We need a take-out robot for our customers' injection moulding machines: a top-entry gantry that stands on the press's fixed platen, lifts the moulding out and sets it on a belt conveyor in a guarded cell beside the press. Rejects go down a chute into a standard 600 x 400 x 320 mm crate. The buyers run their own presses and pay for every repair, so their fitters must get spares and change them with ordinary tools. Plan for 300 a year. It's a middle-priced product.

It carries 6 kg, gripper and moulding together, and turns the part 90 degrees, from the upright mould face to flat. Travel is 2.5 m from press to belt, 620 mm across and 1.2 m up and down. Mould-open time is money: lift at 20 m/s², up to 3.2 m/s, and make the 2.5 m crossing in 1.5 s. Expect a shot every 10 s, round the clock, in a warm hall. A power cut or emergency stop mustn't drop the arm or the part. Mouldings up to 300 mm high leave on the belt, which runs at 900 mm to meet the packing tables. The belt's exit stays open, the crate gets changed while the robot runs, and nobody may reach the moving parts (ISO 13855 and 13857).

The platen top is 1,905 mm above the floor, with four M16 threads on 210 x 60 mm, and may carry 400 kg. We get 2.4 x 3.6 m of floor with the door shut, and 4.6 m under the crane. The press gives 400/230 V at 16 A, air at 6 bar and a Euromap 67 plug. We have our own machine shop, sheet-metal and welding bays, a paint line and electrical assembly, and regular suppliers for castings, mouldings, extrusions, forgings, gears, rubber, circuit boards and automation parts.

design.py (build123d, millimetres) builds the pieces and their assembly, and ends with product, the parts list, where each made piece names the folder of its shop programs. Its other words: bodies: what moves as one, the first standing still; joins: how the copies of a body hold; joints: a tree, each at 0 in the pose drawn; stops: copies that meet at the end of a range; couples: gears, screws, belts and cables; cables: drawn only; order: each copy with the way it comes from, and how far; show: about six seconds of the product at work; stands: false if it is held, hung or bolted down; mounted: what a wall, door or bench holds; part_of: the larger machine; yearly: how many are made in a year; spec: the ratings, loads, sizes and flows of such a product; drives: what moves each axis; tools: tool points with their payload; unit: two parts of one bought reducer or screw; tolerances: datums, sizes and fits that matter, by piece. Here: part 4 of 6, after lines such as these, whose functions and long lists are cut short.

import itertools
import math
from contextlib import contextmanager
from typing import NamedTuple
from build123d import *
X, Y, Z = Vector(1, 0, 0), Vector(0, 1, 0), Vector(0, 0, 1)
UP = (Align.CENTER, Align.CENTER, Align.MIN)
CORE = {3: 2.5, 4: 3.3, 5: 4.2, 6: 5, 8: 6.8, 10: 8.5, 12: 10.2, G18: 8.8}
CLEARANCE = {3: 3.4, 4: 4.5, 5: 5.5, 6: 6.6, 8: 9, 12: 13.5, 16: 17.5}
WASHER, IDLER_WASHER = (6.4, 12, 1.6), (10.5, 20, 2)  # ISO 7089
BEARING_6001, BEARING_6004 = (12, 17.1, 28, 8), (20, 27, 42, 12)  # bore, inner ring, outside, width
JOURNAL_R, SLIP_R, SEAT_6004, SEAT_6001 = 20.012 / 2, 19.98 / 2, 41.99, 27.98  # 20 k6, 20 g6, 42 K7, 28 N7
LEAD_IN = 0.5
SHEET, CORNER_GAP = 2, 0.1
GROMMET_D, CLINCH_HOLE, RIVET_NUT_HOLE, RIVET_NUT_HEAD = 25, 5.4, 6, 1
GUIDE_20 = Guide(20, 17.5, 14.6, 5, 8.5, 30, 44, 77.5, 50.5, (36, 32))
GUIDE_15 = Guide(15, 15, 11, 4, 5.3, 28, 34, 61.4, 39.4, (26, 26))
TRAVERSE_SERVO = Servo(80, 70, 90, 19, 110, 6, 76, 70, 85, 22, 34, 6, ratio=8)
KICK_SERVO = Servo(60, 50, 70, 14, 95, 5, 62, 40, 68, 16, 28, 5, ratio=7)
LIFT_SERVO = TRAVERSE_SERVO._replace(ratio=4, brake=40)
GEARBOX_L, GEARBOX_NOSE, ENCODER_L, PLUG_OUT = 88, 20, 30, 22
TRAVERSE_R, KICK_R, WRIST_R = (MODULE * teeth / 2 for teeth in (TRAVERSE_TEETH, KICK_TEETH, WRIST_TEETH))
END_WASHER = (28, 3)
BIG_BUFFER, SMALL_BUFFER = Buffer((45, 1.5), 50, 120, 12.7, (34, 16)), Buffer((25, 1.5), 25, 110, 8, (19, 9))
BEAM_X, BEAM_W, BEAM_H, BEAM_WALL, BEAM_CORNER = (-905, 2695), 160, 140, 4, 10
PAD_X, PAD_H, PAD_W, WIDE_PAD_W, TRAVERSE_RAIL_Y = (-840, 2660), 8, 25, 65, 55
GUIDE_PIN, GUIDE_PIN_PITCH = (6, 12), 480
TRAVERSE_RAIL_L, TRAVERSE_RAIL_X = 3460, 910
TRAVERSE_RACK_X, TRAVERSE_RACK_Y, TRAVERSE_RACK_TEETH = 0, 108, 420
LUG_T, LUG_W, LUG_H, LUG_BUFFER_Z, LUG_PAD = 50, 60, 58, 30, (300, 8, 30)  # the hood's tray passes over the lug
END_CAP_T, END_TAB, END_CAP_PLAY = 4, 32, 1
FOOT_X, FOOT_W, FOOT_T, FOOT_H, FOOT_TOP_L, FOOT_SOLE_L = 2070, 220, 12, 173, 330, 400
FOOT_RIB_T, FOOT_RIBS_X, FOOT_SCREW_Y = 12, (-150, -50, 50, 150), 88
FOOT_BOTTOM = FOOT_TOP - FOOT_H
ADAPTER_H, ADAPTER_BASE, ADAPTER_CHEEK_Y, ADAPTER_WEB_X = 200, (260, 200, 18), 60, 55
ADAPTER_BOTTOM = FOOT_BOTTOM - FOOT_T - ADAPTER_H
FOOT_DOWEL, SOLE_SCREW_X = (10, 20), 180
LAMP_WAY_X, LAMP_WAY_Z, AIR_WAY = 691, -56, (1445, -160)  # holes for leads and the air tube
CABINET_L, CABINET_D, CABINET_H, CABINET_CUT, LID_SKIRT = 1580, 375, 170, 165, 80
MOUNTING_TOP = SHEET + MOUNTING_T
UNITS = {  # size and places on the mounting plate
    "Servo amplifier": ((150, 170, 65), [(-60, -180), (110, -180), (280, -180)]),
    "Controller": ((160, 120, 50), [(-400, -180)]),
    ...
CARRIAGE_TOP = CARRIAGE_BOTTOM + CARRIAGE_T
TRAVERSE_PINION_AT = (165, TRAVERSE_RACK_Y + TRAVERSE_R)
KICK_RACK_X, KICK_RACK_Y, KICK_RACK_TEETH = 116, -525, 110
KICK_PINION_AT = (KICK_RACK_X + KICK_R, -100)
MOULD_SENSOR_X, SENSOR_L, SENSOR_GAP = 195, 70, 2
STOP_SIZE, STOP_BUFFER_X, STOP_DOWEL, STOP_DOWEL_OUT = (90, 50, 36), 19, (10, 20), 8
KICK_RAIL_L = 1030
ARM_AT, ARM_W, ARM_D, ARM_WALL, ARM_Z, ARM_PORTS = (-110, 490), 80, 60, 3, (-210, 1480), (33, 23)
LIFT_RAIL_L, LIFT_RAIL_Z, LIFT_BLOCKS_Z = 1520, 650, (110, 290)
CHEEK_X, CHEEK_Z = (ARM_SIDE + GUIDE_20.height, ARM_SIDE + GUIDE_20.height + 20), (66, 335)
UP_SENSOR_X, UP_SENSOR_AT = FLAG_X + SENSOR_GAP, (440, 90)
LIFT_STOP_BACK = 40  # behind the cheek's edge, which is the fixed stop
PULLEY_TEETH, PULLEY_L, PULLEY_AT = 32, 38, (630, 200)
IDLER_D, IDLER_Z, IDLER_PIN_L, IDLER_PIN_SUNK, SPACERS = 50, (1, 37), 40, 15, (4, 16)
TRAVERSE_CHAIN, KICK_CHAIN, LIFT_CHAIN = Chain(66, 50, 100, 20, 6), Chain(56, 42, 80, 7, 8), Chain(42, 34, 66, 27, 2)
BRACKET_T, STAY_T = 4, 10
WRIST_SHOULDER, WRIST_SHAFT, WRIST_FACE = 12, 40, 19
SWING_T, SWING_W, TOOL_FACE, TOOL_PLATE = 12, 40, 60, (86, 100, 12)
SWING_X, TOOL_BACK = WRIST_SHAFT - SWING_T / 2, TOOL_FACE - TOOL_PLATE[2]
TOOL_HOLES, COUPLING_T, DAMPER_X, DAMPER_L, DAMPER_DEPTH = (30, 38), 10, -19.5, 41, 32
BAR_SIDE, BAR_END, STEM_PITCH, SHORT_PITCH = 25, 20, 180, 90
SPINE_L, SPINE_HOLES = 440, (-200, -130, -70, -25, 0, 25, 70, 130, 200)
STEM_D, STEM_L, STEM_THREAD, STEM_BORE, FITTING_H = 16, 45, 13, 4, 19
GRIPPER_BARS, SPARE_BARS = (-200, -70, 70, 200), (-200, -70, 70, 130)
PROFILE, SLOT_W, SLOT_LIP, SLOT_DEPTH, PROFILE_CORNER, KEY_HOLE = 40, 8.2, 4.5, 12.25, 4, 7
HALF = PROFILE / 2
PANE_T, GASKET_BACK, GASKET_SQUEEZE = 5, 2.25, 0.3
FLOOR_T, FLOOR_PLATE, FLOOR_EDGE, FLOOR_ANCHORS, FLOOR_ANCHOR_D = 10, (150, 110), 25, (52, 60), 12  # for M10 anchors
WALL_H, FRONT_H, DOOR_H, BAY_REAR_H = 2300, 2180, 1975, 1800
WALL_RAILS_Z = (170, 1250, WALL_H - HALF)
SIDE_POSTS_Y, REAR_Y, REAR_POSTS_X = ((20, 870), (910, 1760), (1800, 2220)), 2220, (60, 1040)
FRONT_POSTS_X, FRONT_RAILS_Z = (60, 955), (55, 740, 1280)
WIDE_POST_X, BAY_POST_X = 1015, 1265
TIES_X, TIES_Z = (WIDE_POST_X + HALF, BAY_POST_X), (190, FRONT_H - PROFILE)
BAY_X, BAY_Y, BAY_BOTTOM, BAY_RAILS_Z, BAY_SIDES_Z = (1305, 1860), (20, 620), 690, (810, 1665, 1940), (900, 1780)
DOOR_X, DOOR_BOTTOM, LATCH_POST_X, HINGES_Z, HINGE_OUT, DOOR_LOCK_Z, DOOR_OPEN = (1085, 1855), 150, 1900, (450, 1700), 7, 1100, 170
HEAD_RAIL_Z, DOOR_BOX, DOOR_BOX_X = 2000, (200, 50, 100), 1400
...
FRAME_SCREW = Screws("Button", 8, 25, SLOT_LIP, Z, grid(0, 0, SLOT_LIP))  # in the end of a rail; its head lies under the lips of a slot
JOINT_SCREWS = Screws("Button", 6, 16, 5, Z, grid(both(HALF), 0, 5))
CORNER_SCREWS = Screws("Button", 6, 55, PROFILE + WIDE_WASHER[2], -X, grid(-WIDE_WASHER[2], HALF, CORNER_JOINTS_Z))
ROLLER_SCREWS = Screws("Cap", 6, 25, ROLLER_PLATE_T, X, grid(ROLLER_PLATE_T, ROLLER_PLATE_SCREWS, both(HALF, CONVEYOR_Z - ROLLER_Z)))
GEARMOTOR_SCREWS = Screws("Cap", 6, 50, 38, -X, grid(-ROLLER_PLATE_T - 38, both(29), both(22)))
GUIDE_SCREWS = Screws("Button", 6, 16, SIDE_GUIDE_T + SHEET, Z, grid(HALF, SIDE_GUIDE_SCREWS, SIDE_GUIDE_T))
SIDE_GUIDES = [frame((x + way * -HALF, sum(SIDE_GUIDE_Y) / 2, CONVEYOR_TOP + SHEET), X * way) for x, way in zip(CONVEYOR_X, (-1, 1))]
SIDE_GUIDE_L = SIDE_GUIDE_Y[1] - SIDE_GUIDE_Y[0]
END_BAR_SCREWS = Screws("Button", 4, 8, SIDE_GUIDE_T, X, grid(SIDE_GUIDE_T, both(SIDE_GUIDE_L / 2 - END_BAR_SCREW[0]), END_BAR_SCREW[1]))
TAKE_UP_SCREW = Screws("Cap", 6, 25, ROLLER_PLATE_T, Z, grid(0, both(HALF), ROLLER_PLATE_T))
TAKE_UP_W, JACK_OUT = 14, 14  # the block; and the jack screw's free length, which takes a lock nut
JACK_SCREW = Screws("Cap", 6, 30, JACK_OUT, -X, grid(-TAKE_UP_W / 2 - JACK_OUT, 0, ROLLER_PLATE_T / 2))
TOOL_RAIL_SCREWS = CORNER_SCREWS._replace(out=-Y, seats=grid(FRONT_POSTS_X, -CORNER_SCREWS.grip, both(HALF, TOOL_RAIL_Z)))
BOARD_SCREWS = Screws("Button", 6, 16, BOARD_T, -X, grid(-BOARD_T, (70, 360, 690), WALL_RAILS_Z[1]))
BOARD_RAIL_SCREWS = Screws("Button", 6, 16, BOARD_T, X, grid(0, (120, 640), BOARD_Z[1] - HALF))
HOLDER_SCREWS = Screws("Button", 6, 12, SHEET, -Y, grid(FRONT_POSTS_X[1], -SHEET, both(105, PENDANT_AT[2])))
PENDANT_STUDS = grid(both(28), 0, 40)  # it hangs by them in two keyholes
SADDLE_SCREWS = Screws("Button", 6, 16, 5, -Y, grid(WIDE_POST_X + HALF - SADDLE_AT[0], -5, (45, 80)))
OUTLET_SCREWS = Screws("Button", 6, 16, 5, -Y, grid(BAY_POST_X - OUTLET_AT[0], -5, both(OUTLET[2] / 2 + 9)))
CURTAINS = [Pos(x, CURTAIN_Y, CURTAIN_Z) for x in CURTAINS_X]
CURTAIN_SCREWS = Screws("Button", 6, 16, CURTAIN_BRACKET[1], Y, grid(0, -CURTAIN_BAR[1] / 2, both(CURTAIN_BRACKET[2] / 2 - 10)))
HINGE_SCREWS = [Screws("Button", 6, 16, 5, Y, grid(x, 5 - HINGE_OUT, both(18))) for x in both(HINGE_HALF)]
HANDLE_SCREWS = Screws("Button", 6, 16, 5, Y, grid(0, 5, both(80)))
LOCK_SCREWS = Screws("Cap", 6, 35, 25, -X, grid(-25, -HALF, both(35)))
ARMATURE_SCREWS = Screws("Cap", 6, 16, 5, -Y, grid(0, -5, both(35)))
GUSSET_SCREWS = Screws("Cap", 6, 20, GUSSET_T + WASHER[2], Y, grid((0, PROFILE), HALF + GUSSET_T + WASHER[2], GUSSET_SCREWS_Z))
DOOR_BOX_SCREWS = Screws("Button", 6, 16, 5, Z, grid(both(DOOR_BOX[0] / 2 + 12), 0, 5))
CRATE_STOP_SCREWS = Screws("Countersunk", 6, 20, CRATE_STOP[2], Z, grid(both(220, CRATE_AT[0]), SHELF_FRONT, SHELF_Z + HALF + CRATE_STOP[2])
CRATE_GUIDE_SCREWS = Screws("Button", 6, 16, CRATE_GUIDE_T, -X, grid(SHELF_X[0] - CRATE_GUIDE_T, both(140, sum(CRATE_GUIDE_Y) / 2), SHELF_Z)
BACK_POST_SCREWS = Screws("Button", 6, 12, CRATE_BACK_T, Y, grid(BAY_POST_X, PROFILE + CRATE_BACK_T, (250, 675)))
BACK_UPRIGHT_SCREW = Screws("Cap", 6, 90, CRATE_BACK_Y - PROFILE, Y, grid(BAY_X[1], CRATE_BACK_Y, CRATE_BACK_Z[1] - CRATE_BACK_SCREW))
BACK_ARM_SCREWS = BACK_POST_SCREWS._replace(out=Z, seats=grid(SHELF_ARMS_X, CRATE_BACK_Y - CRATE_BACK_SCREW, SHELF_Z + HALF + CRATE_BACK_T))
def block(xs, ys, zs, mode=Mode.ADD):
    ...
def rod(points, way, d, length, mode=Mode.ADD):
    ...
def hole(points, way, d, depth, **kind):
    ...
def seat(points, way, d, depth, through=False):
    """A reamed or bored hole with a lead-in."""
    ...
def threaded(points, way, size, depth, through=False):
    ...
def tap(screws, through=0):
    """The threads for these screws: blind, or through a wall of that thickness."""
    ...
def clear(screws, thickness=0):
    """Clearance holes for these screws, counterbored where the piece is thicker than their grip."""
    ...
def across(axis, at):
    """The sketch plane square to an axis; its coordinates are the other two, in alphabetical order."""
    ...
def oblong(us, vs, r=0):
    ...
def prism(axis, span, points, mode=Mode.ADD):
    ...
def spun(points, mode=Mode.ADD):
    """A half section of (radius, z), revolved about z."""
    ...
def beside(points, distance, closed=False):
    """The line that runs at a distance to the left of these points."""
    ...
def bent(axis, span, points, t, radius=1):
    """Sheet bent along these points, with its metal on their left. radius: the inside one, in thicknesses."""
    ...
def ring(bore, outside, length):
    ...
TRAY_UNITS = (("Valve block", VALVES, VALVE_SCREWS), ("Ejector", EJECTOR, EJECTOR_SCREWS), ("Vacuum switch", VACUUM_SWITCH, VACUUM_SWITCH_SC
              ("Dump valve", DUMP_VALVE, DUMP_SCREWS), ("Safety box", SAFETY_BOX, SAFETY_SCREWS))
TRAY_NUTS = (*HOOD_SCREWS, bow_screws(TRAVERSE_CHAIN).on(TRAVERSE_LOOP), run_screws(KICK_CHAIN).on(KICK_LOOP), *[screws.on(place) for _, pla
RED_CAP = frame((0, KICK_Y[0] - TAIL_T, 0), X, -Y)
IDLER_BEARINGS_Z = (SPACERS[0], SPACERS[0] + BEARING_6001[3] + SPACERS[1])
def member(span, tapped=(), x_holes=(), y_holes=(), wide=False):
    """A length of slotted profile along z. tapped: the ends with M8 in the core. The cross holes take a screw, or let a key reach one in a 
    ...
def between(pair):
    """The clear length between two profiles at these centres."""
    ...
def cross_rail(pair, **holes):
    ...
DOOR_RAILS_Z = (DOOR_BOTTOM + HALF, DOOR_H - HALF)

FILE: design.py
PANES = {  # the centres of the profiles round each pane
    "Lower wall pane": (SIDE_POSTS_Y[0], WALL_RAILS_Z[:2]), "Upper wall pane": (SIDE_POSTS_Y[0], WALL_RAILS_Z[1:]),
    "Lower short pane": (SIDE_POSTS_Y[2], WALL_RAILS_Z[:2]), "Upper short pane": (SIDE_POSTS_Y[2], WALL_RAILS_Z[1:]),
    "Lower rear pane": (REAR_POSTS_X, WALL_RAILS_Z[:2]), "Upper rear pane": (REAR_POSTS_X, WALL_RAILS_Z[1:]),
    "Lower front pane": (FRONT_POSTS_X, FRONT_RAILS_Z[:2]), "Upper front pane": (FRONT_POSTS_X, (FRONT_RAILS_Z[2], FRONT_H - 10)),
    "Lower bay pane": (BAY_X, BAY_RAILS_Z[:2]), "Upper bay pane": (BAY_X, BAY_RAILS_Z[1:]),
    "Top bay pane": (BAY_X, (BAY_RAILS_Z[2], FRONT_H - 10)), "Pendant pane": (TIES_X, TIES_Z),
    "Bay side pane": (BAY_Y, BAY_SIDES_Z), "Bay side panel": (BAY_Y, BAY_SIDES_Z), "Door pane": (DOOR_X, DOOR_RAILS_Z),
}


def make_pane(name):
    width, height = (between(pair) + 2 * (SLOT_DEPTH - GASKET_BACK) for pair in PANES[name])
    with BuildPart() as pane:
        Box(width, PANE_T, height)
    return pane.part


def gasket_of(pane):
    return pane.rsplit(" ", 1)[0] + " gasket"


def make_gasket(pane):
    """A U strip round the pane's edge; the slot's lips squeeze its legs by a sixth"""
    width, height = (between(pair) for pair in PANES[pane])
    with BuildPart() as gasket:
        Box(width + 2 * SLOT_DEPTH, SLOT_W + 2 * GASKET_SQUEEZE, height + 2 * SLOT_DEPTH)
        Box(width + 2 * (SLOT_DEPTH - GASKET_BACK), PANE_T, height + 2 * (SLOT_DEPTH - GASKET_BACK), mode=Mode.SUBTRACT)
        Box(width, PROFILE, height, mode=Mode.SUBTRACT)
    return gasket.part


def make_profile_cap():
    """The crush ribs of its peg are left off"""
    with BuildPart() as cap:
        prism("z", (0, 4), oblong(both(HALF), both(HALF), PROFILE_CORNER))
        rod([(0, 0, 0)], -Z, CORE[8] + 0.05, 10)
    return cap.part


def anchor_holes(z, depth):
    rod(grid(both(FLOOR_ANCHORS[0]), FLOOR_ANCHORS[1], z), Z, FLOOR_ANCHOR_D, depth, Mode.SUBTRACT)


def make_floor_plate():
    with BuildPart() as plate:
        prism("z", (0, FLOOR_T), oblong(both(FLOOR_PLATE[0] / 2), (-FLOOR_EDGE, FLOOR_PLATE[1] - FLOOR_EDGE), 5))
        clear(FLOOR_SCREW)
        anchor_holes(0, FLOOR_T)
    return plate.part


def make_latch_gusset():
    """Stands on the latch post's floor plate, under its two anchors, and takes the lock's moment"""
    half, knee = FLOOR_PLATE[0] / 2, GUSSET_SCREWS_Z[0]
    with BuildPart() as gusset:
        bent("x", both(half), [(HALF, GUSSET_H), (HALF, FLOOR_T), (FLOOR_PLATE[1] - FLOOR_EDGE, FLOOR_T)], GUSSET_T, radius=1.5)
        prism("y", (0, FLOOR_PLATE[1]), [(-half, 0), (half, 0), (half, knee), (PROFILE + HALF, GUSSET_H, 5), (-HALF, GUSSET_H, 5), (-half, knee)], Mode.INTERSECT)
        hole(GUSSET_SCREWS.mouths, Y, CLEARANCE[GUSSET_SCREWS.d], GUSSET_T, through=True)
        anchor_holes(FLOOR_T, GUSSET_T)
    return gusset.part


def make_joint_plate():
    with BuildPart() as plate:
        prism("z", (0, JOINT_SCREWS.grip), oblong(both(PROFILE - 1), both(HALF - 1), 3))
        clear(JOINT_SCREWS)
    return plate.part


def hinge_leaf(screws, knuckles):
    side = math.copysign(1, screws.seats[0].X)
    with BuildPart() as leaf:
        prism("y", (-HINGE_OUT, 5 - HINGE_OUT), oblong(sorted((side * 7.5, side * 38)), both(32), 2))
        for zs in knuckles:
            rod([(0, 0, zs[0])], Z, 13, zs[1] - zs[0])
            block((0, side * 10), (1 - HINGE_OUT, 4 - HINGE_OUT), zs)
        rod([(0, 0, -30)], Z, 6 if side < 0 else 6.1, 60, Mode.ADD if side < 0 else Mode.SUBTRACT)
        clear(screws)
    return leaf.part


def make_hinge_post_leaf():
    return hinge_leaf(HINGE_SCREWS[0], [(-30, -12), (12, 30)])


def make_hinge_door_leaf():
    return hinge_leaf(HINGE_SCREWS[1], [both(11.9)])


def make_door_handle():
    with BuildPart() as handle:
        prism("x", both(10), [(0, -92), (5, -92), (5, -68), (48, -62, 14), (48, 62, 14), (5, 68), (5, 92), (0, 92), (0, 54), (36, 50, 6), (36, -50, 6), (0, -54)])
        clear(HANDLE_SCREWS)
    return handle.part


def make_door_lock():
    """The magnet and reader of the guard lock, on the latch post's side; the shut door's armature lies against it"""
    width, depth, height = LOCK_SIZE
    with BuildPart() as lock:
        prism("y", (-ARMATURE[1] - depth, -ARMATURE[1]), oblong((-width, 0), both(height / 2), 2))
        clear(LOCK_SCREWS, width)
    return lock.part


def make_door_armature():
    """The lock's steel counterplate with its coded tag, on the inside of the door's stile"""
    width, depth, height = ARMATURE
    with BuildPart() as armature:
        prism("y", (-depth, 0), oblong(both(width / 2), both(height / 2), 3))
        clear(ARMATURE_SCREWS, depth)
    return armature.part


def make_door_box():
    """The lock's terminal box, with a lamp in its lid."""
    width, depth, height = DOOR_BOX
    with BuildPart() as box:
        prism("y", both(depth / 2), oblong(both(width / 2), (0, height), 4))
        prism("y", (-depth / 2 - 3, -depth / 2), oblong(both(width / 2 - 4), (4, height - 4), 4))
        block(both(width / 2 + 22), both(12), (0, DOOR_BOX_SCREWS.grip))
        rod([(0, -depth / 2, height / 2)], -Y, 40, 16)
        clear(DOOR_BOX_SCREWS)
    return box.part


def make_tool_board():
    with BuildPart() as board:
        prism("x", (-BOARD_T, 0), oblong(BOARD_Y, BOARD_Z, 4))
        clear(BOARD_SCREWS)
        clear(BOARD_RAIL_SCREWS)
        hole(grid(-BOARD_T, HOOKS_Y, HOOKS_Z), X, CLEARANCE[HOOK_D], BOARD_T, through=True)
    return board.part


HOOK_D, HOOK_SHANK, HOOK_BEND, HOOK_ANGLE, HOOK_TIP, HOOK_THREAD, HOOK_BEHIND = 8, 45, 16, 60, 20, 24, 8


def make_hook():
    with BuildPart() as hook:
        with BuildLine(Plane.XZ):
            straight = Line((0, 0), (HOOK_SHANK, 0))
            bend = JernArc((HOOK_SHANK, 0), (1, 0), HOOK_BEND, HOOK_ANGLE)
            PolarLine(bend @ 1, HOOK_TIP, direction=bend % 1)
        with BuildSketch(Plane.YZ):
            Circle(HOOK_D / 2)
        sweep()
    return hook.part


def make_card_pocket(width, height):
    with BuildPart() as pocket:
        Box(width, height, POCKET_T, align=UP)
    return pocket.part


CHUTE = Pos(sum(BAY_X) / 2, *CHUTE_TIP) * Rot(CHUTE_SLOPE, 0, 0)
CHUTE_SCREWS = [Screws("Button", 6, 12, SHEET, X * -side, grid(side * (between(BAY_X) / 2 - SHEET), [
    (y - CHUTE_TIP[0]) / math.cos(math.radians(CHUTE_SLOPE)) + 30 * math.tan(math.radians(CHUTE_SLOPE)) for y in BAY_Y], 30)) for side in (-1, 1)]
CHUTE_WALL = SHEET - between(BAY_X) / 2
DEFLECTOR_SCREWS = Screws("Button", 5, 10, 2 * SHEET, X, grid(CHUTE_WALL + SHEET, (DEFLECTOR_Y[1] + 25, DEFLECTOR_Y[2] - 25), 25))


def make_chute():
    half = between(BAY_X) / 2
    with BuildPart() as chute:
        bent("y", (0, CHUTE_L), [(-half, CHUTE_SIDE), (-half, 0), (half, 0), (half, CHUTE_SIDE)], SHEET)
        for screws in CHUTE_SCREWS:
            clear(screws)
        hole(DEFLECTOR_SCREWS.mouths, X, CLEARANCE[DEFLECTOR_SCREWS.d], SHEET, through=True)
    return chute.part


def make_chute_deflector():
    """Narrows the chute's mouth to the crate's opening; its return leg bears on the chute's side"""
    tip, root, end = DEFLECTOR_Y
    with BuildPart() as deflector:
        bent("z", (2 * SHEET, CHUTE_SIDE - SHEET), [(CHUTE_WALL, end), (CHUTE_WALL, root), (CHUTE_WALL + DEFLECTOR_REACH, tip), (CHUTE_WALL + 0.5, tip)], SHEET)
        clear(DEFLECTOR_SCREWS)
    return deflector.part


def make_crate_stop():
    """Catches the crate's stacking foot; the crate is lifted over it."""
    length, width, height = CRATE_STOP
    with BuildPart() as bar:
        block(both(length / 2, CRATE_AT[0]), both(width / 2, SHELF_FRONT), (SHELF_Z + HALF, SHELF_Z + HALF + height))
        clear(CRATE_STOP_SCREWS)
    return bar.part


def make_crate_guide():
    with BuildPart() as strip:
        prism("x", (SHELF_X[0] - CRATE_GUIDE_T, SHELF_X[0]), oblong(CRATE_GUIDE_Y, CRATE_GUIDE_Z, 4))
        clear(CRATE_GUIDE_SCREWS)
    return strip.part


def make_crate_back():
    """Shuts the guard under the chute, also while the crate is out. Its flange lies behind the bay post, and its tabs on the shelf's arms"""
    (left, right), (tab_w, tab_l) = CRATE_BACK_X, CRATE_BACK_TAB
    t, rear, shelf = CRATE_BACK_T, CRATE_BACK_Y, SHELF_Z + HALF
    with BuildPart() as back:
        bent("z", CRATE_BACK_Z, [(right, rear), (CRATE_BACK_STEP_X, rear), (CRATE_BACK_STEP_X, PROFILE + t), (left, PROFILE + t)], t, radius=1.5)
        fillet(back.edges().filter_by(Axis.Y).group_by(Axis.X)[-1], t)
        for x in SHELF_ARMS_X:
            prism("y", (rear - t, rear), oblong(both(HALF + CRATE_BACK_PLAY, x), (0, shelf + 4 * t), t), Mode.SUBTRACT)
            bent("x", both(tab_w / 2, x), [(rear - tab_l, shelf), (rear, shelf), (rear, shelf + 4 * t)], t, radius=1.5)
        clear(BACK_POST_SCREWS)
        clear(BACK_ARM_SCREWS)
        hole(BACK_UPRIGHT_SCREW.seats, -Y, CLEARANCE[BACK_UPRIGHT_SCREW.d], t, through=True)
    return back.part


def make_back_spacer():
    """Stands between the crate back and the bay's right upright"""
    return ring(*BACK_SPACER_D, BACK_UPRIGHT_SCREW.grip - CRATE_BACK_T)


def make_crate():
    (length, width, height), (inset, foot) = CRATE, CRATE_FOOT
    with BuildPart() as crate:
        prism("z", (0, foot), oblong(both(length / 2 - inset), both(width / 2 - inset), 6))
        prism("z", (foot, height), oblong(both(length / 2 - 12), both(width / 2 - 12), 8))
        for zs in ((foot, foot + 6), (height - 62, height - 56), (height - 34, height - 28), (height - 8, height)):
            prism("z", zs, oblong(both(length / 2), both(width / 2), 14))
        for x in (-280, -245, -120, 120, 245, 280):
            block(both(2.5, x), both(width / 2 - 1), (foot, height))
        for y in (-180, -145, -75, 75, 145, 180):
            block(both(length / 2 - 1), both(2.5, y), (foot, height))
        prism("z", (foot + 3, height), oblong(both(length / 2 - 14.5), both(width / 2 - 14.5), 6), Mode.SUBTRACT)
        prism("z", (3, height), oblong(both(length / 2 - inset - 3), both(width / 2 - inset - 3), 3), Mode.SUBTRACT)
        prism("x", both(length / 2), oblong(both(58), (height - 55, height - 22), 10), Mode.SUBTRACT)
    return crate.part

def make_pendant_holder():
    _, y, z = PENDANT_AT
    with BuildPart() as holder:
        bent("x", both(45, PENDANT_AT[0]), [(0, z - 120), (0, z - 80), (y + SHEET, z - 80), (y + SHEET, z + 80), (0, z + 80), (0, z + 120)], SHEET)
        clear(HOLDER_SCREWS)
        with BuildSketch(across("y", y)), Locations(*[(PENDANT_AT[0] + p.X, z + p.Z) for p in PENDANT_STUDS]):
            with Locations((0, KEYHOLE_RISE / 2 + 0.3)):
                SlotCenterToCenter(KEYHOLE_RISE, 6.6, rotation=90)
            with Locations((0, KEYHOLE_RISE)):
                Circle(6.5)
        extrude(amount=-SHEET, mode=Mode.SUBTRACT)
    return holder.part


SCREEN, STOP_BUTTON_AT = ((-76, 48), (-114, 88)), (-58, 110)


def make_pendant():
    width, depth, height = PENDANT
    with BuildPart() as pendant:
        prism("y", (-depth, 0), oblong(both(width / 2), both(height / 2), 16))
        fillet(pendant.faces().sort_by(Axis.Y)[0].edges(), 4)
        block(SCREEN[0], (-depth, 2 - depth), SCREEN[1], Mode.SUBTRACT)
        with Locations((74, -depth, 5)), Locations(*[(0, 0, 22 * k) for k in range(-3, 5)]):
            Box(17, 2, 15)  # jog keys
        rod([(74, -depth, -100)], -Y, 14, 3)
        rod([(-25, -depth / 2, -height / 2)], -Z, 16, 25)  # cable outlet
        rod(PENDANT_STUDS, Y, 6, SHEET + 0.5)
        rod([p + Y * (SHEET + 0.5) for p in PENDANT_STUDS], Y, 11, 2)
    return pendant.part


def make_pendant_screen():
    with BuildPart() as screen:
        prism("y", (-PENDANT[1], 2 - PENDANT[1]), beside(oblong(*SCREEN), 1.5, closed=True))
    return screen.part


def make_stop_button():
    with BuildPart() as button:
        spun([(0, 0), (11, 0), (11, 10), (16, 10), (16, 22, 5), (0, 22)])
    return button.part


def make_hose_saddle():
    with BuildPart() as saddle:
        rod([(0, 0, 0)], -Y, 2 * SADDLE_R, SADDLE_D)
        rod([(0, -5, 0)], -Y, 2 * SADDLE_R - 8, SADDLE_D, Mode.SUBTRACT)
        with Locations(Plane.XZ.offset(SADDLE_D - 3)), PolarLocations(SADDLE_R - 8, 9, 38, 117):
            Box(40, 14, 6)
        block(both(2 * SADDLE_R), (-2 * SADDLE_D, 0), (-2 * SADDLE_R, 32), Mode.SUBTRACT)
        clear(SADDLE_SCREWS)
    return saddle.part


def make_outlet_box():
    width, depth, height = OUTLET
    with BuildPart() as box:
        prism("y", (-depth, 0), oblong(both(width / 2), both(height / 2), 6))
        block(both(12, BAY_POST_X - OUTLET_AT[0]), (-5, 0), both(height / 2 + 18))
        rod([(0, 5 - depth, 12)], (-Y - Z * 0.3).normalized(), 56, 40)
        clear(OUTLET_SCREWS)
    return box.part


def make_curtain_bar(way, sockets):
    """A bar of the light curtain with its bracket and its muting arm. It looks this way along x, and has M12 sockets at these ends"""
    depth, width, length = CURTAIN_BAR
    face, level = way * depth / 2, MUTING_Z - CURTAIN_Z
    with BuildPart() as bar:
        prism("z", both(length / 2), oblong(both(depth / 2), both(width / 2), 2))
        prism("y", (-width / 2 - CURTAIN_BRACKET[1], -width / 2), oblong(both(CURTAIN_BRACKET[0] / 2), both(CURTAIN_BRACKET[2] / 2), 4))
        prism("x", (0, face), oblong((CURTAIN_WINDOW[0] / 2 + 1, MUTING_Y[-1] + MUTING_ARM / 2), both(MUTING_ARM / 2, level), 2))
        block(both(1, face), both(CURTAIN_WINDOW[0] / 2), both(CURTAIN_WINDOW[1] / 2), Mode.SUBTRACT)
        rod(grid(face, MUTING_Y, level), X * -way, 10, 1, Mode.SUBTRACT)  # lenses
        for end in sockets:
            rod([end * length / 2], end, *CURTAIN_SOCKET)
        clear(CURTAIN_SCREWS)
    return bar.part


# ================================================================ conveyor
def make_conveyor_side():
    return member(CONVEYOR_Y, x_holes=LEGS_Y, y_holes=CROSS_MEMBERS_Y, wide=True)


def make_conveyor_cross():
    return cross_rail(CONVEYOR_X)


def make_conveyor_leg():
    return member((FLOOR_T, CONVEYOR_Z - PROFILE), (0, 1), [LEG_TIE_Z])


def make_slider_bed():
    with BuildPart() as bed:
        block(both(CONVEYOR_W / 2 - BED_INSET, CONVEYOR_MID), CONVEYOR_Y, (CONVEYOR_TOP, CONVEYOR_TOP + SHEET))
        clear(GUIDE_SCREWS.on(*SIDE_GUIDES))
    return bed.part


def make_side_guide():
    """A window lets the light curtain reach down to the belt, and two holes pass its muting beams; they stand twice, so that one guide fits either side"""
    field = sum(SIDE_GUIDE_Y) / 2 - CURTAIN_Y
    muting = [y for inside in MUTING_Y for y in both(field - inside)]
    with BuildPart() as angle:
        block((0, PROFILE), both(SIDE_GUIDE_L / 2), (0, SIDE_GUIDE_T))
        block((0, SIDE_GUIDE_T), both(SIDE_GUIDE_L / 2), (0, PROFILE))
        hole(grid(0, both(field), HALF), X, CURTAIN_WAY, SIDE_GUIDE_T, through=True)
        hole(grid(0, muting, MUTING_Z - CONVEYOR_TOP - SHEET), X, MUTING_WAY, SIDE_GUIDE_T, through=True)
        clear(GUIDE_SCREWS)
        clear(END_BAR_SCREWS)
    return angle.part


def make_end_bar():
    half = between(CONVEYOR_X) / 2
    with BuildPart() as bar:
        bent("z", END_BAR_Z, [(-half, 35), (-half, 0), (half, 0), (half, 35)], BRACKET_T)
        for side in (-1, 1):
            threaded([(side * half, *END_BAR_SCREW)], X * -side, 4, BRACKET_T, through=True)
    return bar.part


def roller_screws(side):
    return ROLLER_SCREWS._replace(out=X * side, seats=[Vector(side * p.X, p.Y, p.Z) for p in ROLLER_SCREWS.seats])


def roller_plate(side):
    """Its inner face lies on x = 0 with the roller's axis at the origin; side is the way its outer face looks."""
    with BuildPart() as plate:
        prism("x", (0, side * ROLLER_PLATE_T), oblong(ROLLER_PLATE_Y, (CONVEYOR_Z - PROFILE - ROLLER_Z, CONVEYOR_TOP + SHEET - ROLLER_Z), 6))
        seat([(0, 0, 0)], X * side, SEAT_6004, BEARING_6004[3] + ROLLER_FLOAT * (side > 0))
        seat([(side * ROLLER_PLATE_T, 0, 0)], X * -side, SPIGOT[0], ROLLER_PLATE_T, through=True)
        clear(roller_screws(side))
        if side < 0:
            tap(GEARMOTOR_SCREWS, ROLLER_PLATE_T)
    return plate.part


def make_left_roller_plate():
    return roller_plate(-1)


def make_right_roller_plate():
    return roller_plate(1)


def make_bearing_cap():
    (d, height), r = BEARING_CAP, SPIGOT[0] / 2 + 0.025
    with BuildPart() as cap:
        spun([(r - 2, -SPIGOT[1]), (r, -SPIGOT[1]), (r, 0), (d / 2, 0), (d / 2, height, 4), (0, height), (0, height - 2), (r - 2, height - 2)])
    return cap.part


def make_take_up_block():
    with BuildPart() as part:
        block(both(TAKE_UP_W / 2), both(30), (0, ROLLER_PLATE_T))
        clear(TAKE_UP_SCREW)
        tap(JACK_SCREW, TAKE_UP_W)
    return part.part


def make_roller_tube():
    r, half, (drop, taper) = ROLLER_D / 2, ROLLER_L / 2, CROWN
    end = [(r - ROLLER_WALL, half), (r - drop, half), (r, half - taper)]
    with BuildPart() as tube:
        spun(end + [(radius, -z) for radius, z in end[::-1]])
    return tube.part


def stub_section(driven, stock=0):
    """The plug and flange that are welded to the tube, the shoulder and the bearing's seat, from the tube's end at z = 0. stock: left on the journals for grinding."""
    plug, end, (flange_d, flange_t) = ROLLER_D / 2 - ROLLER_WALL - 0.1, STUB_SHOULDER + BEARING_6004[3] + 1, STUB_FLANGE
    journal = JOURNAL_R + stock
    r, tip = (DRIVE_END[0] / 2 - 0.01 + stock, end + DRIVE_END[1]) if driven else (journal, end)
    step, lead = [(journal, end), (r, end)] if driven else [], LEAD_IN + stock
    return [(0, -STUB_PLUG), (plug - 1, -STUB_PLUG), (plug, 1 - STUB_PLUG), (plug, 0), (flange_d / 2, 0), (flange_d / 2, flange_t), (13, flange_t), (13, STUB_SHOULDER),
            (journal, STUB_SHOULDER), *step, (r, tip - lead), (r - lead, tip), (0, tip)]


KEY, KEY_Z, KEY_FLOOR = (6, 32), STUB_SHOULDER + 58, 5.5  # DIN 6885 A 6 x 6 x 32


def make_roller_stub():
    with BuildPart() as stub:
        spun(stub_section(False))
    return stub.part


def make_drive_stub():
    with BuildPart() as stub:
        spun(stub_section(True))
        with BuildSketch(Plane.YZ.offset(KEY_FLOOR)), Locations((0, KEY_Z)):
            SlotOverall(KEY[1], KEY[0], rotation=90)
        extrude(amount=KEY[0], mode=Mode.SUBTRACT)
    return stub.part


def make_key():
    with BuildPart() as key:
        with BuildSketch(Plane.YZ.offset(KEY_FLOOR)), Locations((0, KEY_Z)):
            SlotOverall(KEY[1] - 0.2, KEY[0] - 0.02, rotation=90)
        extrude(amount=KEY[0])
    return key.part


def make_conveyor_belt():
    length = ROLLERS_Y[1] - ROLLERS_Y[0]
    with BuildPart() as belt:
        with BuildSketch(Plane.YZ):
            SlotCenterToCenter(length, ROLLER_D + 2 * BAND_T)
            SlotCenterToCenter(length, ROLLER_D + 0.04, mode=Mode.SUBTRACT)
        extrude(amount=BAND_W / 2, both=True)
    return belt.part


WORM_X, WORM_DROP = (-125, -50), 30


def make_gearmotor():
    """A worm gearbox on its output flange, with the finned motor behind it. The roller's axis is x."""
    middle = sum(WORM_X) / 2
    with BuildPart() as unit:
        prism("x", WORM_X, oblong(both(48), (-66, 44), 10))
        prism("x", (WORM_X[1], -ROLLER_PLATE_T), oblong(both(37), both(30), 8))
        rod([(-ROLLER_PLATE_T, 0, 0)], X, SPIGOT[0] - 0.03, SPIGOT[1])
        rod([(WORM_X[0], 0, 0)], -X, *WORM_COVER)
        rod([(WORM_X[0], 0, 0)], -X, 46, 2 * WORM_COVER[1])
        with Locations(Plane((WORM_X[0], 0, 0), Y, -X)), PolarLocations(32, 6):  # the cover's ribs
            Box(22, 4, 2 * WORM_COVER[1], align=UP)
        rod([(middle, 48, -WORM_DROP)], Y, 88, 22)
        rod([(middle, 70, -WORM_DROP)], Y, 100, 130)
        with Locations(Plane((middle, 135, -WORM_DROP), z_dir=Y)), PolarLocations(51, 20):
            Box(10, 3, 120)
        rod([(middle, 200, -WORM_DROP)], Y, 114, 55)
        prism("z", (10, 66), oblong(both(40, middle), (85, 170), 8))  # terminal box
        rod([(0, 0, 0)], -X, 30.1, 140, Mode.SUBTRACT)
        rod([(middle + 10, 0, 0)], -X, 50, 20, Mode.SUBTRACT)
        clear(GEARMOTOR_SCREWS, WORM_COVER[1] - WORM_X[0] - ROLLER_PLATE_T)
    return unit.part


def make_worm_wheel():
    """The gearmotor's hollow output shaft with its wheel"""
    with BuildPart() as wheel:
        rod([(-ROLLER_PLATE_T - 1, 0, 0)], -X, 30, 114)
        rod([(sum(WORM_X) / 2 + 9.9, 0, 0)], -X, 48, 19.8)
        rod([(0, 0, 0)], -X, DRIVE_END[0], 140, Mode.SUBTRACT)
        block((-140, 0), both(KEY[0] / 2), (0, KEY_FLOOR + KEY[0] + 0.3), Mode.SUBTRACT)
    return wheel.part


# ================================================================ the build list: every copy with its place, its body and its step
PLACES, BODIES, JOINS = {}, {"frame": []}, []
BENCHES, LINKS = [[]], [("frame", Location())]
HERE = Location()


def xyz(vector, digits=3):
    return [round(v, digits) + 0 for v in Vector(vector)]


@contextmanager
def link(body=None, origin=HERE):
    """What is fitted inside belongs to this body, and is placed from this origin."""
    LINKS.append((body or LINKS[-1][0], LINKS[-1][1] * origin))
    yield
    LINKS.pop()


@contextmanager
def aside(group, way=None, travel=0, **words):
    """What is fitted inside is built on a bench of its own, and then goes on as one."""
    BENCHES.append([])
    yield
    steps = BENCHES.pop()
    BENCHES[-1].append({"group": group, "steps": steps})
    put(["@" + group], way, travel, **words)


def book(piece, *places, body=None):
    known = PLACES.setdefault(piece, [])
    names = [f"{piece}-{len(known) + k + 1}" for k in range(len(places))]
    known += [LINKS[-1][1] * place for place in places]
    BODIES.setdefault(body or LINKS[-1][0], []).extend(names)
    return names


def put(names, way=None, travel=0, **words):
    BENCHES[-1].append({"put": names, **({"from": xyz(heading(LINKS[-1][1], way)), "travel": travel} if travel else {}), **words})
    return names


def fit(piece, way=None, travel=0, at=(HERE,)):
    return put(book(piece, *at), way, travel)


def join(names, others, kind):
    JOINS.extend([a, b, kind] for a in names for b in others)


def screw(screws, *places, reach=2):
    sets = [screws.on(place) for place in places or [HERE]]
    return [name for s in sets for name in fit(s.name, s.out, s.length + reach, facing(s.seats, s.out))]


def slot_nuts(screws, along, travel):
    """The nuts for these screws, slid into their slots from the profile's end."""
    fit("Slot nut", along, travel, [frame(p - screws.out * SLOT_LIP, along, screws.out) for p in screws.mouths])


def washers(screws, piece="Washer"):
    fit(piece, screws.out, 10, facing(screws.seats, -screws.out))


def clinch_nuts(screws, sheet):
    join(fit("Clinch nut", -screws.out, 10, facing([p - screws.out * SHEET for p in screws.mouths], -screws.out)), sheet, "press")


def grommets(points, out, wall):
    fit(f"Grommet {GROMMET_D}x{wall}", out, 12, facing(points, out))


def earth_point(place, screws=EARTH_SCREW, sheet=None):
    """A ring terminal under a screw of its own, or on a stud in a sheet."""
    with link(origin=place):
        if sheet:
            join(fit("Earth stud", -Z, 12, [Pos(0, 0, -SHEET)]), sheet, "press")
        fit(f"Earth terminal M{screws.d}", Z, 12)
        if sheet:
            fit("Nut M5", Z, 12, [Pos(0, 0, screws.grip)])
        else:
            screw(screws)


def bearing(number, place, way, travel, inner=None, outer=None):
    rings = book(f"Inner ring {number}", place, body=inner), book(f"Outer ring {number}", place, body=outer)
    put(rings[0] + rings[1], way, travel)
    return rings


def servo_drive(axis, servo, place, wheel, length, phase=0):
    """Motor and gearbox go on as one; the wheel sits on the output's key, behind a washer and an end screw."""
    output, rotor, turned = wheel.lower(), f"{axis.lower()} rotor", Rot(0, 0, phase)
    with link(origin=place):
        with aside(f"{axis.lower()} drive", Z, 70):
            sun = book(f"{axis} sun wheel", HERE, body=rotor)
            put(book(f"{axis} gearbox", HERE) + book(f"{axis} planet carrier", turned, body=output) + sun)
            parts = ["motor", "stator", "encoder"] + ["brake"] * bool(servo.brake)
            shaft = book(f"{axis} rotor", HERE, body=rotor)
            put([name for part in parts for name in book(f"{axis} {part}", HERE)] + shaft, Z, 40)
            screw(motor_screws(servo))
        screw(gearbox_screws(servo))
        with link(output, turned):
            fit(wheel, -Z, 40, [Pos(0, 0, -GEARBOX_NOSE - length)])
            fit("End washer", -Z, 10, [Pos(0, 0, -GEARBOX_NOSE - length - END_WASHER[1])])
            screw(shaft_screw(length))


def gripper(name, bars, bar="Gripper bar", pitch=STEM_PITCH, coupled=True, cup="Suction cup"):
    with aside(name, -Z, 40):
        fit("Gripper spine")
        fit(bar, -Z, 10, [Pos(x, 0, -BAR_SIDE) for x in bars])
        screw(BAR_SCREW.on(*[Pos(x, 0, 0) for x in bars]))
        stems = grid(bars, both(pitch / 2), -2 * BAR_SIDE)
        fit("Cup stem", -Z, STEM_THREAD + 2, [Pos(p) for p in stems])
        fit("Tube fitting", Z, 10, [Pos(p + Z * BAR_SIDE) for p in stems])
        fit(cup, -Z, 10, [Pos(p - Z * STEM_L) for p in stems])
        if coupled:
            fit("Coupling plate", Z, 10)
            screw(SPINE_SCREWS)
            fit("Vacuum manifold", Z, 10)
            screw(MANIFOLD_SCREW)


def rail(piece, pair, z):
    """A rail between two posts along x, with a screw standing in each end."""
    names = fit(piece, Z, 30, [frame((sum(pair) / 2, 0, z), Y, X)])
    screw(FRAME_SCREW, *[frame((x - way * HALF, 0, z), Y, X * way) for x, way in zip(pair, (-1, 1))])
    return names


def glazed(piece, pair, heights, panes):
    """Rails, and the panes that stand in their slots, each with a gasket laid round its edge."""
    for z, pane in itertools.zip_longest(heights, panes):
        below = rail(piece, pair, z)
        if pane:
            place = Pos(sum(pair) / 2, 0, sum(PANES[pane][1]) / 2)
            with aside(f"pane on {below[0].lower()}", Z, 30):
                fit(pane, at=[place])
                join(put(book(gasket_of(pane), place), in_place="wound"), below, "rests")  # the slots also grip it


def posts(piece, *xs):
    fit(piece, Z, WALL_H, [Pos(x, 0, 0) for x in xs])


def floor_plates(*places):
    fit("Floor plate", -Z, 10, places)
    screw(FLOOR_SCREW.on(*places))


def joint_plates(x, y, heights, out, top, second=None):
    """The nuts slide down their slots; second: the way and travel of the nut at the greater x, if it comes from elsewhere."""
    places = [frame((x, y, z), out.cross(Z), out) for z in heights]
    screws, down = JOINT_SCREWS.on(*places), (Z, top - min(heights) + 20)
    seats = sorted(screws.seats, key=xyz)
    for side, way in ((seats[:len(places)], down), (seats[len(places):], second or down)):
        slot_nuts(screws._replace(seats=side), *way)
    fit("Joint plate", out, 10, places)
    screw(screws)


def dowels(size, points, depth, plate):
    join(fit("Dowel {}x{}".format(*size), Z, depth + 3, [Pos(p - Z * depth) for p in points]), plate, "press")


def stop_dowel(at, holder):
    join(fit("Dowel {}x{}".format(*STOP_DOWEL), -Z, STOP_DOWEL[1], [Pos(at - Z * STOP_DOWEL_OUT)]), holder, "press")


def buffer_stops(piece, places, back=0):
    """The buffers are set and locked on the bench. back: how far the block's face lies behind the fixed stop."""
    for k, place in enumerate(places):
        with link(origin=place):
            with aside(f"{piece.lower()} {k + 1}", Z, 20):
                stop_dowel(Vector(), fit(piece))
                for mouth in STOP_MOUTHS:
                    fit("Small buffer", -Y, STOP_SIZE[1] + back + SMALL_BUFFER.stroke, [frame(mouth + Y * back, X, Y)])
                    fit("Nut M25x1.5", -Y, SMALL_BUFFER.length, [frame(mouth - Y * STOP_SIZE[1], X, -Y)])
            screw(STOP_SCREWS)


def build_beam():
    with link(origin=FOOT):
        with aside("adapter", Z, 30):
            base = fit("Adapter base")
            cheeks = fit("Adapter cheek", Z, 10, [Pos(0, y, ADAPTER_BOTTOM) for y in both(ADAPTER_CHEEK_Y)])
            webs = fit("Adapter web", Z, ADAPTER_H + 5, [Pos(x, 0, ADAPTER_BOTTOM) for x in both(ADAPTER_WEB_X)])
            top = fit("Adapter top", Z, 10)
            join(cheeks + webs, base + top, "weld")
            dowels(FOOT_DOWEL, SOLE_DOWELS, FOOT_T, top)
        screw(PLATEN_SCREWS)
    with aside("beam", Z, 30):
        beam = fit("Main beam")
        for piece, way, places in (("Beam seat", -Z, [FOOT * place for place in SEATS]), ("Outrigger", -Z, OUTRIGGERS), ("Trough arm", -Z, TROUGH_ARMS),
                                   ("Rail pad", Z, [HERE]), ("Rack pad", Z, [HERE]), ("Mould cam", Z, [HERE])):
            join(fit(piece, way, 15, places), beam, "weld")
        for place in LUGS:
            lug = fit("Buffer lug", Z, 15, [place * LUG_MOUTH])
            join(lug, beam, "weld")
            join(fit("Lug pad", Z, 15, [place * Pos(0, y, 0) for y in both((LUG_W - LUG_PAD[1]) / 2)]), beam + lug, "weld")
        with link(origin=FOOT):
            with aside("foot", -Z, 10):
                sole = fit("Foot sole")
                web = fit("Foot web", Z, 10, [Pos(0, 0, FOOT_BOTTOM + FOOT_T)])
                ribs = fit("Foot rib", Z, FOOT_H, [frame((x, 0, FOOT_BOTTOM + FOOT_T), X * side) for x in FOOT_RIBS_X for side in (-1, 1)])
                top = fit("Foot top", Z, 10)
                join(web + ribs, sole + top, "weld")
                dowels(FOOT_DOWEL, SEAT_DOWELS, FOOT_T, top)
            screw(SEAT_SCREWS.on(*SEATS))
    screw(SOLE_SCREWS, FOOT)
    grommets([LAMP_WAY], -Y, BEAM_WALL)
    for place in OUTRIGGERS:
        earth_point(place * BEAM_EARTH)
    dowels(GUIDE_PIN, GUIDE_PINS, PAD_H, ["Rack pad-1"])
    fit("Traverse rail", Z, 30, TRAVERSE_RAILS)
    screw(rail_screws(GUIDE_20, TRAVERSE_RAIL_L).on(*TRAVERSE_RAILS))
    put(book("Runner block 20", *TRAVERSE_BLOCKS, body="carriage"), -X, 1020)
    fit("Traverse rack", Z, 30, [TRAVERSE_RACK])
    screw(rack_screws(TRAVERSE_RACK_TEETH, 25), TRAVERSE_RACK)
    for lug, end in zip(LUGS, BEAM_ENDS):
        with link(origin=lug * LUG_MOUTH):
            fit("Beam buffer", -Z, LUG_T + BIG_BUFFER.stroke)
            fit("Ring nut", -Z, BIG_BUFFER.length, [frame((0, 0, -LUG_T), X, -Z)])
        with link(origin=end):
            fit("End cap", X, END_TAB + 5)
            screw(END_CAP_SCREWS)
            fit("Status lamp", X, 10)
            screw(LAMP_SCREWS)
    with aside("trough", -Y, 200):
        clinch_nuts(DUCT_SCREWS, fit("Chain trough"))
        grommets([(*AIR_WAY, -BEAM_H)], -Z, SHEET)
        fit("Cable duct", -Y, 20)
        screw(DUCT_SCREWS)
    screw(TROUGH_SCREWS.on(*OUTRIGGERS, *TROUGH_ARMS))
    fit("Traverse chain run", Z, 200, [TRAVERSE_LOOP])
    screw(run_screws(TRAVERSE_CHAIN), TRAVERSE_LOOP)
    fit("Cabinet bearer", X, 10, [place * BEARER for place in OUTRIGGERS])
    screw(BEARER_SCREWS.on(*OUTRIGGERS))
    fit("Filter regulator", -X, 10, [OUTRIGGERS[1] * REGULATOR])
    screw(REGULATOR_SCREWS, OUTRIGGERS[1] * REGULATOR)


def build_cabinet():
    with aside("cabinet", -Y, 250):
        tray = fit("Cabinet tray")
        for screws in LID_SCREWS:
            join(fit("Rivet nut", screws.out, 10, facing(screws.mouths, screws.out)), tray, "crimp")
        earth_point(TRAY_EARTH, sheet=tray)
        for piece, place, way, screws in (("Cable entry", SIDE_ENTRY, -Z, ENTRY_SCREWS), ("Cable entry", REAR_ENTRY, -Z, ENTRY_SCREWS),
                                          ("Mains inlet", MAINS_INLET, Z, INLET_SCREWS), ("Press socket", PRESS_SOCKET, Z, SOCKET_SCREWS), ("Main switch", MAIN_SWITCH, Z, SWITCH_SCREWS)):
            with link(origin=place):
                fit(piece, way, 45)
                screw(screws)
        for place in FANS:
            with link(origin=place):
                fit("Fan", -Z, 45)
                fit("Filter grille", Z, 10)
                screw(FAN_SCREWS)
        fit("Mounting plate", Z, 60)
        earth_point(PLATE_EARTH)
        for name, (size, points) in UNITS.items():
            places = [Pos(*at, MOUNTING_TOP) for at in points]
            fit(name, Z, CABINET_H, places)
            screw(unit_screws(size).on(*places))
    screw(CABINET_SCREWS.on(*OUTRIGGERS).within(CABINET))
    with aside("lid", Z, LID_SKIRT + 5):
        lid = fit("Cabinet lid")
        earth_point(LID_EARTH, sheet=lid)
        join(fit("Lid gasket", -Z, LID_SKIRT), lid, "glue")
    for screws in LID_SCREWS:
        screw(screws)

def build_carriage():
    with aside("carriage", Z, 70):
        fit("Carriage plate")
        fit("Runner block 15", Z, 10, KICK_BLOCKS)
        screw(KICK_BLOCK_SCREWS)
        buffer_stops("Kick stop", KICK_STOPS)
        for place in TRAVERSE_STRIKERS:
            with link(origin=place):
                fit("Traverse striker", X, 10)
                screw(TRAVERSE_STRIKER_SCREWS)
        phase = -math.degrees((TRAVERSE_PINION_AT[0] - TRAVERSE_RACK_X) / TRAVERSE_R)
        servo_drive("Traverse", TRAVERSE_SERVO, TRAVERSE_DRIVE, "Traverse pinion", TRAVERSE_SERVO.hub, phase)
    screw(TRAVERSE_BLOCK_SCREWS)
    fit("Proximity switch", Z, 60, [Pos(MOULD_SENSOR_X, 0, PAD_H + SENSOR_GAP)])
    fit("Nut M12x1", Z, 25, [Pos(MOULD_SENSOR_X, 0, CARRIAGE_TOP)])
    fit("Cable cover", Z, 10)
    screw(CABLE_COVER_SCREWS)
    with aside("valve tray", Z, 20):
        tray = fit("Hood tray")
        join(fit("Standoff", -Z, 12, [Pos(p.X, p.Y, CARRIAGE_TOP) for p in CARD_SCREWS.on(CARD).seats]), tray, "press")
        for screws in TRAY_NUTS:
            clinch_nuts(screws, tray)
        for piece, place, screws in (("Control card", CARD, CARD_SCREWS), *TRAY_UNITS):
            fit(piece, Z, 70, [place])
            screw(screws, place)
    screw(TRAY_SCREWS)
    fit("Traverse chain bow", Z, 80, [TRAVERSE_LOOP])
    screw(bow_screws(TRAVERSE_CHAIN), TRAVERSE_LOOP)
    fit("Kick chain run", Z, 80, [KICK_LOOP])
    screw(run_screws(KICK_CHAIN), KICK_LOOP)


def build_kick():
    with aside("kick beam", Y, 900):
        fit("Kick beam")
        fit("Kick rail", -Z, 10, KICK_RAILS)
        screw(rail_screws(GUIDE_15, KICK_RAIL_L).on(*KICK_RAILS))
        fit("Kick rack", -Z, 10, [KICK_RACK])
        screw(rack_screws(KICK_RACK_TEETH, 30), KICK_RACK)
    with link("carriage"):
        with aside("motor stand", Z, 70):
            fit("Motor stand")
            servo_drive("Kick", KICK_SERVO, KICK_DRIVE, "Kick pinion", KICK_SERVO.hub, 90 + math.degrees((KICK_PINION_AT[1] - KICK_RACK_Y) / KICK_R))
        screw(STAND_SCREWS)
    fit("Tail plate", -Y, 10)
    screw(TAIL_SCREWS)
    fit("Kick striker", Y, 10)
    screw(KICK_STRIKER_SCREWS)
    fit("Red cap", -Y, 10, [RED_CAP])
    screw(CAP_SCREWS)
    with aside("head", Y, 20):
        fit("Lift cheek")
        fit("Head plate", -Y, 10)
        screw(CHEEK_SCREWS)
    screw(HEAD_SCREWS)
    fit("Runner block 20", -X, 10, LIFT_BLOCKS)
    screw(LIFT_BLOCK_SCREWS)
    servo_drive("Lift", LIFT_SERVO, LIFT_DRIVE, "Lift pulley", PULLEY_L)
    for place, body in zip(IDLERS, ("lower idler", "upper idler")):
        with link(origin=place):
            fit("Short spacer", Z, 10)
            with aside(body, Z, 70):
                idler = put(book("Idler", HERE, body=body))
                join(bearing(6001, Pos(0, 0, IDLER_BEARINGS_Z[0]), -Z, 15, outer=body)[1], idler, "press")
                fit("Long spacer", Z, IDLER_PIN_L, [Pos(0, 0, SPACERS[0] + BEARING_6001[3])])
                join(bearing(6001, Pos(0, 0, IDLER_BEARINGS_Z[1]), Z, 15, outer=body)[1], idler, "press")
            fit("Short spacer", Z, 10, [Pos(0, 0, IDLER_PIN_L - SPACERS[0])])
            fit("Shoulder screw", Z, 75)
            outside = Z * (CHEEK_X[0] - CHEEK_X[1])
            fit("Idler washer", -Z, 15, facing([outside], -Z))
            fit("Nut M10x1.5", -Z, 15, facing([outside - Z * IDLER_WASHER[2]], -Z))  # clamps spacers and inner rings to the cheek: 15 N m, with thread locker
    fit("Proximity switch", X, 60, facing([(UP_SENSOR_X, *UP_SENSOR_AT)], X))
    fit("Nut M12x1", X, 25, facing([(CHEEK_X[1], *UP_SENSOR_AT)], X))
    buffer_stops("Lift stop", LIFT_STOPS, LIFT_STOP_BACK)
    fit("Kick chain bracket", -X, 10, KICK_BRACKETS)
    screw(KICK_BRACKET_SCREWS.on(*KICK_BRACKETS))
    fit("Kick chain bow", Z, 60, [KICK_LOOP])
    fit("Cable clamp", Z, 10, [KICK_BRACKETS[1] * KICK_LOOP])
    screw(bow_screws(KICK_CHAIN).on(*[place * KICK_LOOP for place in KICK_BRACKETS]))


def build_arm():
    with aside("arm", Z, 560):
        fit("Arm")
        grommets(ARM_WAYS, -X, ARM_WALL)
        fit("Lift rail", X, 10, [LIFT_RAIL])
        screw(rail_screws(GUIDE_20, LIFT_RAIL_L), LIFT_RAIL)
    for k, place in enumerate(LIFT_STRIKERS):
        with link(origin=place):
            with aside(f"lift striker {k + 1}", Z, 20):
                stop_dowel(LIFT_STRIKER_DOWEL, fit("Lift striker"))
            screw(LIFT_STRIKER_SCREWS)
    fit("Belt anchor", Y, 10, ANCHORS)
    washers(ANCHOR_SCREWS.on(*ANCHORS))
    screw(ANCHOR_SCREWS.on(*ANCHORS))
    fit("Arm top", Z, 10)
    screw(ARM_TOP_SCREWS)
    put(book("Lift belt", HERE) + book("Belt loop", HERE, body="kick"), in_place="threaded")
    join(fit("Belt clamp", Y, 10, ANCHORS), ["Lift belt-1"], "clamp")
    screw(CLAMP_SCREWS.on(*ANCHORS))
    screw(TENSION_SCREW)
    fit("Arm flag", -Y, 10)
    screw(FLAG_SCREWS)
    with link("kick"):
        fit("Chain stay", Y, 10)
        screw(STAY_SCREWS)
        fit("Lift chain run", -Y, 10, [LIFT_LOOP])
        screw(run_screws(LIFT_CHAIN), LIFT_LOOP)
    fit("Lift chain bracket", Y, 10)
    screw(LIFT_BRACKET_SCREWS)
    fit("Lift chain bow", -Y, 50, [LIFT_LOOP])
    screw(bow_screws(LIFT_CHAIN), LIFT_LOOP)


def build_wrist():
    with aside("wrist", -Z, 100):
        housing = fit("Wrist housing")
        join(fit("Dowel 4x16", X, 12, facing([p - X * 8 for p in WRIST_DOWELS], X)), housing, "press")
        fit("Slide strip", X, 30)
        screw(STRIP_SCREWS)
        with aside("wrist shaft", X, 60):
            shaft = put(book("Wrist pinion", frame((0, 0, 0), -Y, X), body="tool"))
            bearings = [bearing(6004, frame((side * WRIST_SHOULDER, 0, 0), Y, X * side), X * side, 30, inner="tool") for side in (-1, 1)]
        put(book("Wrist rack", HERE, body="piston"), X, 30)
        cover = fit("Wrist cover", X, 35)
        for (inner, outer), half in zip(bearings, (housing, cover)):
            join(inner, shaft, "press")
            join(outer, half, "press")
        screw(COVER_SCREWS)
        for at, way in DAMPERS:
            fit("Stop damper", way, DAMPER_L, facing([at], way))
            fit("Nut M10x1", way, 15, facing([at], way))
        fit("Arm foot", Z, 10)
        screw(HOUSING_SCREWS)
        with link(origin=CYLINDER):
            put(book("Cylinder", HERE) + book("Piston", HERE, body="piston"), Z, 30)
            screw(CYLINDER_SCREWS)  # tightened with the rack on its strip, which lines the cylinder up
            fit("Flow valve", -X, 10, FLOW_VALVES)
    screw(ARM_FOOT_SCREWS)
    with link("tool"):
        for place, side in zip(SWING_ARMS, (-1, 1)):
            fit("Swing arm", X * side, 20, [place])
        join(fit("Spring pin", Y, 45, facing(grid(both(SWING_X), -SWING_W / 2, 0), Y)), shaft, "press")
        plate = fit("Tool plate", -Z, 10)
        screw(SWING_SCREWS.on(*SWING_ARMS), reach=200)
        join(fit("Dowel 6x20", -Z, 15, [Pos(p - Z * 8) for p in TOOL_DOWELS]), plate, "press")
        with link(origin=GRIPPER):
            gripper("gripper", GRIPPER_BARS, cup="Flat cup")
        screw(TOOL_SCREWS, reach=200)
    fit("Junction box", -Y, 10)
    screw(JUNCTION_SCREWS)


LEFT_WALL, FRONT_WALL, REAR_WALL = frame((HALF, 0, 0), Y), Pos(0, HALF, 0), Pos(0, REAR_Y, 0)


def build_left_wall():
    for k, (pair, kind) in enumerate(zip(SIDE_POSTS_Y, ("wall", "wall", "short"))):
        with link(origin=LEFT_WALL), aside(f"left frame {k + 1}", Y, 150):
            glazed(f"{kind.capitalize()} rail", pair, WALL_RAILS_Z, (f"Lower {kind} pane", f"Upper {kind} pane"))
            if not k:
                slot_nuts(BOARD_SCREWS.within(LEFT_WALL), -X, between(pair))
            posts("Wall post" if k else "Corner post", pair[0])
            posts("Wall post", pair[1])
            floor_plates(*([frame((pair[0], 0, 0), -Y)] if k == 0 else []), frame((pair[1], 0, 0), -Y if k == 2 else X))
        if k:
            joint_plates(PROFILE, pair[0] - HALF, JOINTS_Z, X, WALL_H)
    with aside("tool board", -X, 10):
        fit("Board rail", at=[frame((-BOARD_T - HALF, 0, BOARD_Z[1] - HALF), Z, Y)])
        slot_nuts(BOARD_RAIL_SCREWS, Y, BOARD_Y[1])
        board = fit("Tool board", X, 10)
        screw(BOARD_RAIL_SCREWS)
        for k, p in enumerate(grid(0, HOOKS_Y, HOOKS_Z)):
            with aside(f"hook {k + 1}", -X, 20):
                fit("Hook", at=[frame(p + X * HOOK_BEHIND, -X)])
                fit("Nut M8", X, HOOK_THREAD, facing([p - X * BOARD_T], -X))
        fit("Nut M8", X, 12, facing(grid(0, HOOKS_Y, HOOKS_Z), X))
        tags = grid(-BOARD_T, HOOKS_Y, [z for hook in HOOKS_Z for z in both(TAG_OFFSET, hook)])
        join(fit("Tag pocket", -X, 10, [frame(p, Y, -X) for p in tags]), board, "glue")
        join(fit("Title pocket", -X, 10, [frame((-BOARD_T, *TITLE_AT), Y, -X)]), board, "glue")
    screw(BOARD_SCREWS)


def build_front_wall():
    with link(origin=FRONT_WALL):
        with aside("front frame", -Y, 150):
            glazed("Front rail", FRONT_POSTS_X, FRONT_RAILS_Z[:2], ["Lower front pane"])
            posts("Lower upright", FRONT_POSTS_X[0])
            posts("Front post", FRONT_POSTS_X[1])
            with aside("front window", Z, WALL_H - FRONT_RAILS_Z[2]):
                glazed("Front rail", FRONT_POSTS_X, FRONT_RAILS_Z[2:], ["Upper front pane"])
                posts("Upper upright", FRONT_POSTS_X[0])
            floor_plates(Pos(FRONT_POSTS_X[1], 0, 0))
        with aside("pendant frame", -Y, 150):
            glazed("Tie rail", TIES_X, TIES_Z, ["Pendant pane"])
            posts("Wide post", WIDE_POST_X)
            posts("Bay post", BAY_POST_X)
            floor_plates(Pos(BAY_POST_X, 0, 0))
    joint_plates(FRONT_POSTS_X[1] + HALF, PROFILE, JOINTS_Z, Y, FRONT_H)
    slot_nuts(CORNER_SCREWS, Z, WALL_H)
    washers(CORNER_SCREWS, "Wide washer")
    screw(CORNER_SCREWS)
    joint_plates(PROFILE, 0, CORNER_PLATES_Z[:1], -Y, WALL_H)
    slot_nuts(TOOL_RAIL_SCREWS, Z, WALL_H - TOOL_RAIL_Z + PROFILE)
    joint_plates(PROFILE, 0, CORNER_PLATES_Z[1:], -Y, WALL_H)
    slot_nuts(CURTAIN_SCREWS.on(*CURTAINS), Z, WALL_H)
    for piece, place in zip(("Curtain sender", "Curtain receiver"), CURTAINS):
        fit(piece, Y, 10, [place])
    screw(CURTAIN_SCREWS.on(*CURTAINS))
    for place in (GUARD_EARTH, WALL_EARTH):
        earth_point(place, GUARD_EARTH_SCREW)
    fit("Tool rail", -Y, 10, [frame((0, -HALF, TOOL_RAIL_Z), Z, X)])
    for k, ((place, bars), bar) in enumerate(zip(HUNG_GRIPPERS, BARS)):
        hanger = SPINE_SCREWS._replace(seats=grid(SPINE_HOLES[-1], 0, -BAR_SIDE)).on(place)
        slot_nuts(hanger, X, TOOL_RAIL_X[1])
        with link(origin=place):
            gripper(f"spare gripper {k + 1}", bars, *bar, coupled=False)
        screw(hanger)
    washers(TOOL_RAIL_SCREWS, "Wide washer")
    screw(TOOL_RAIL_SCREWS)


def build_pendant():
    slot_nuts(HOLDER_SCREWS, Z, FRONT_H - HOLDER_SCREWS.seats[0].Z + 20)
    holder = fit("Pendant holder", -Y, 10)
    screw(HOLDER_SCREWS)
    with link(origin=Pos(*PENDANT_AT)):
        pendant = book("Pendant", HERE)
        put(pendant + book("Pendant screen", HERE) + book("Stop button", frame((STOP_BUTTON_AT[0], -PENDANT[1], STOP_BUTTON_AT[1]), X, -Y)), path=[xyz(Z * KEYHOLE_RISE), xyz(Y * -30)])
    join(pendant, holder, "rests")
    for piece, (x, z), screws in (("Hose saddle", SADDLE_AT, SADDLE_SCREWS), ("Outlet box", OUTLET_AT, OUTLET_SCREWS)):
        with link(origin=Pos(x, 0, z)):
            slot_nuts(screws, Z, FRONT_H - z + 100)
            fit(piece, -Y, 10)
            screw(screws)


def down_the_chute(screws):
    put(book(screws.name, *facing(screws.seats, screws.out)), path=[xyz(screws.out * 100), xyz(heading(CHUTE, Y) * CHUTE_L)])
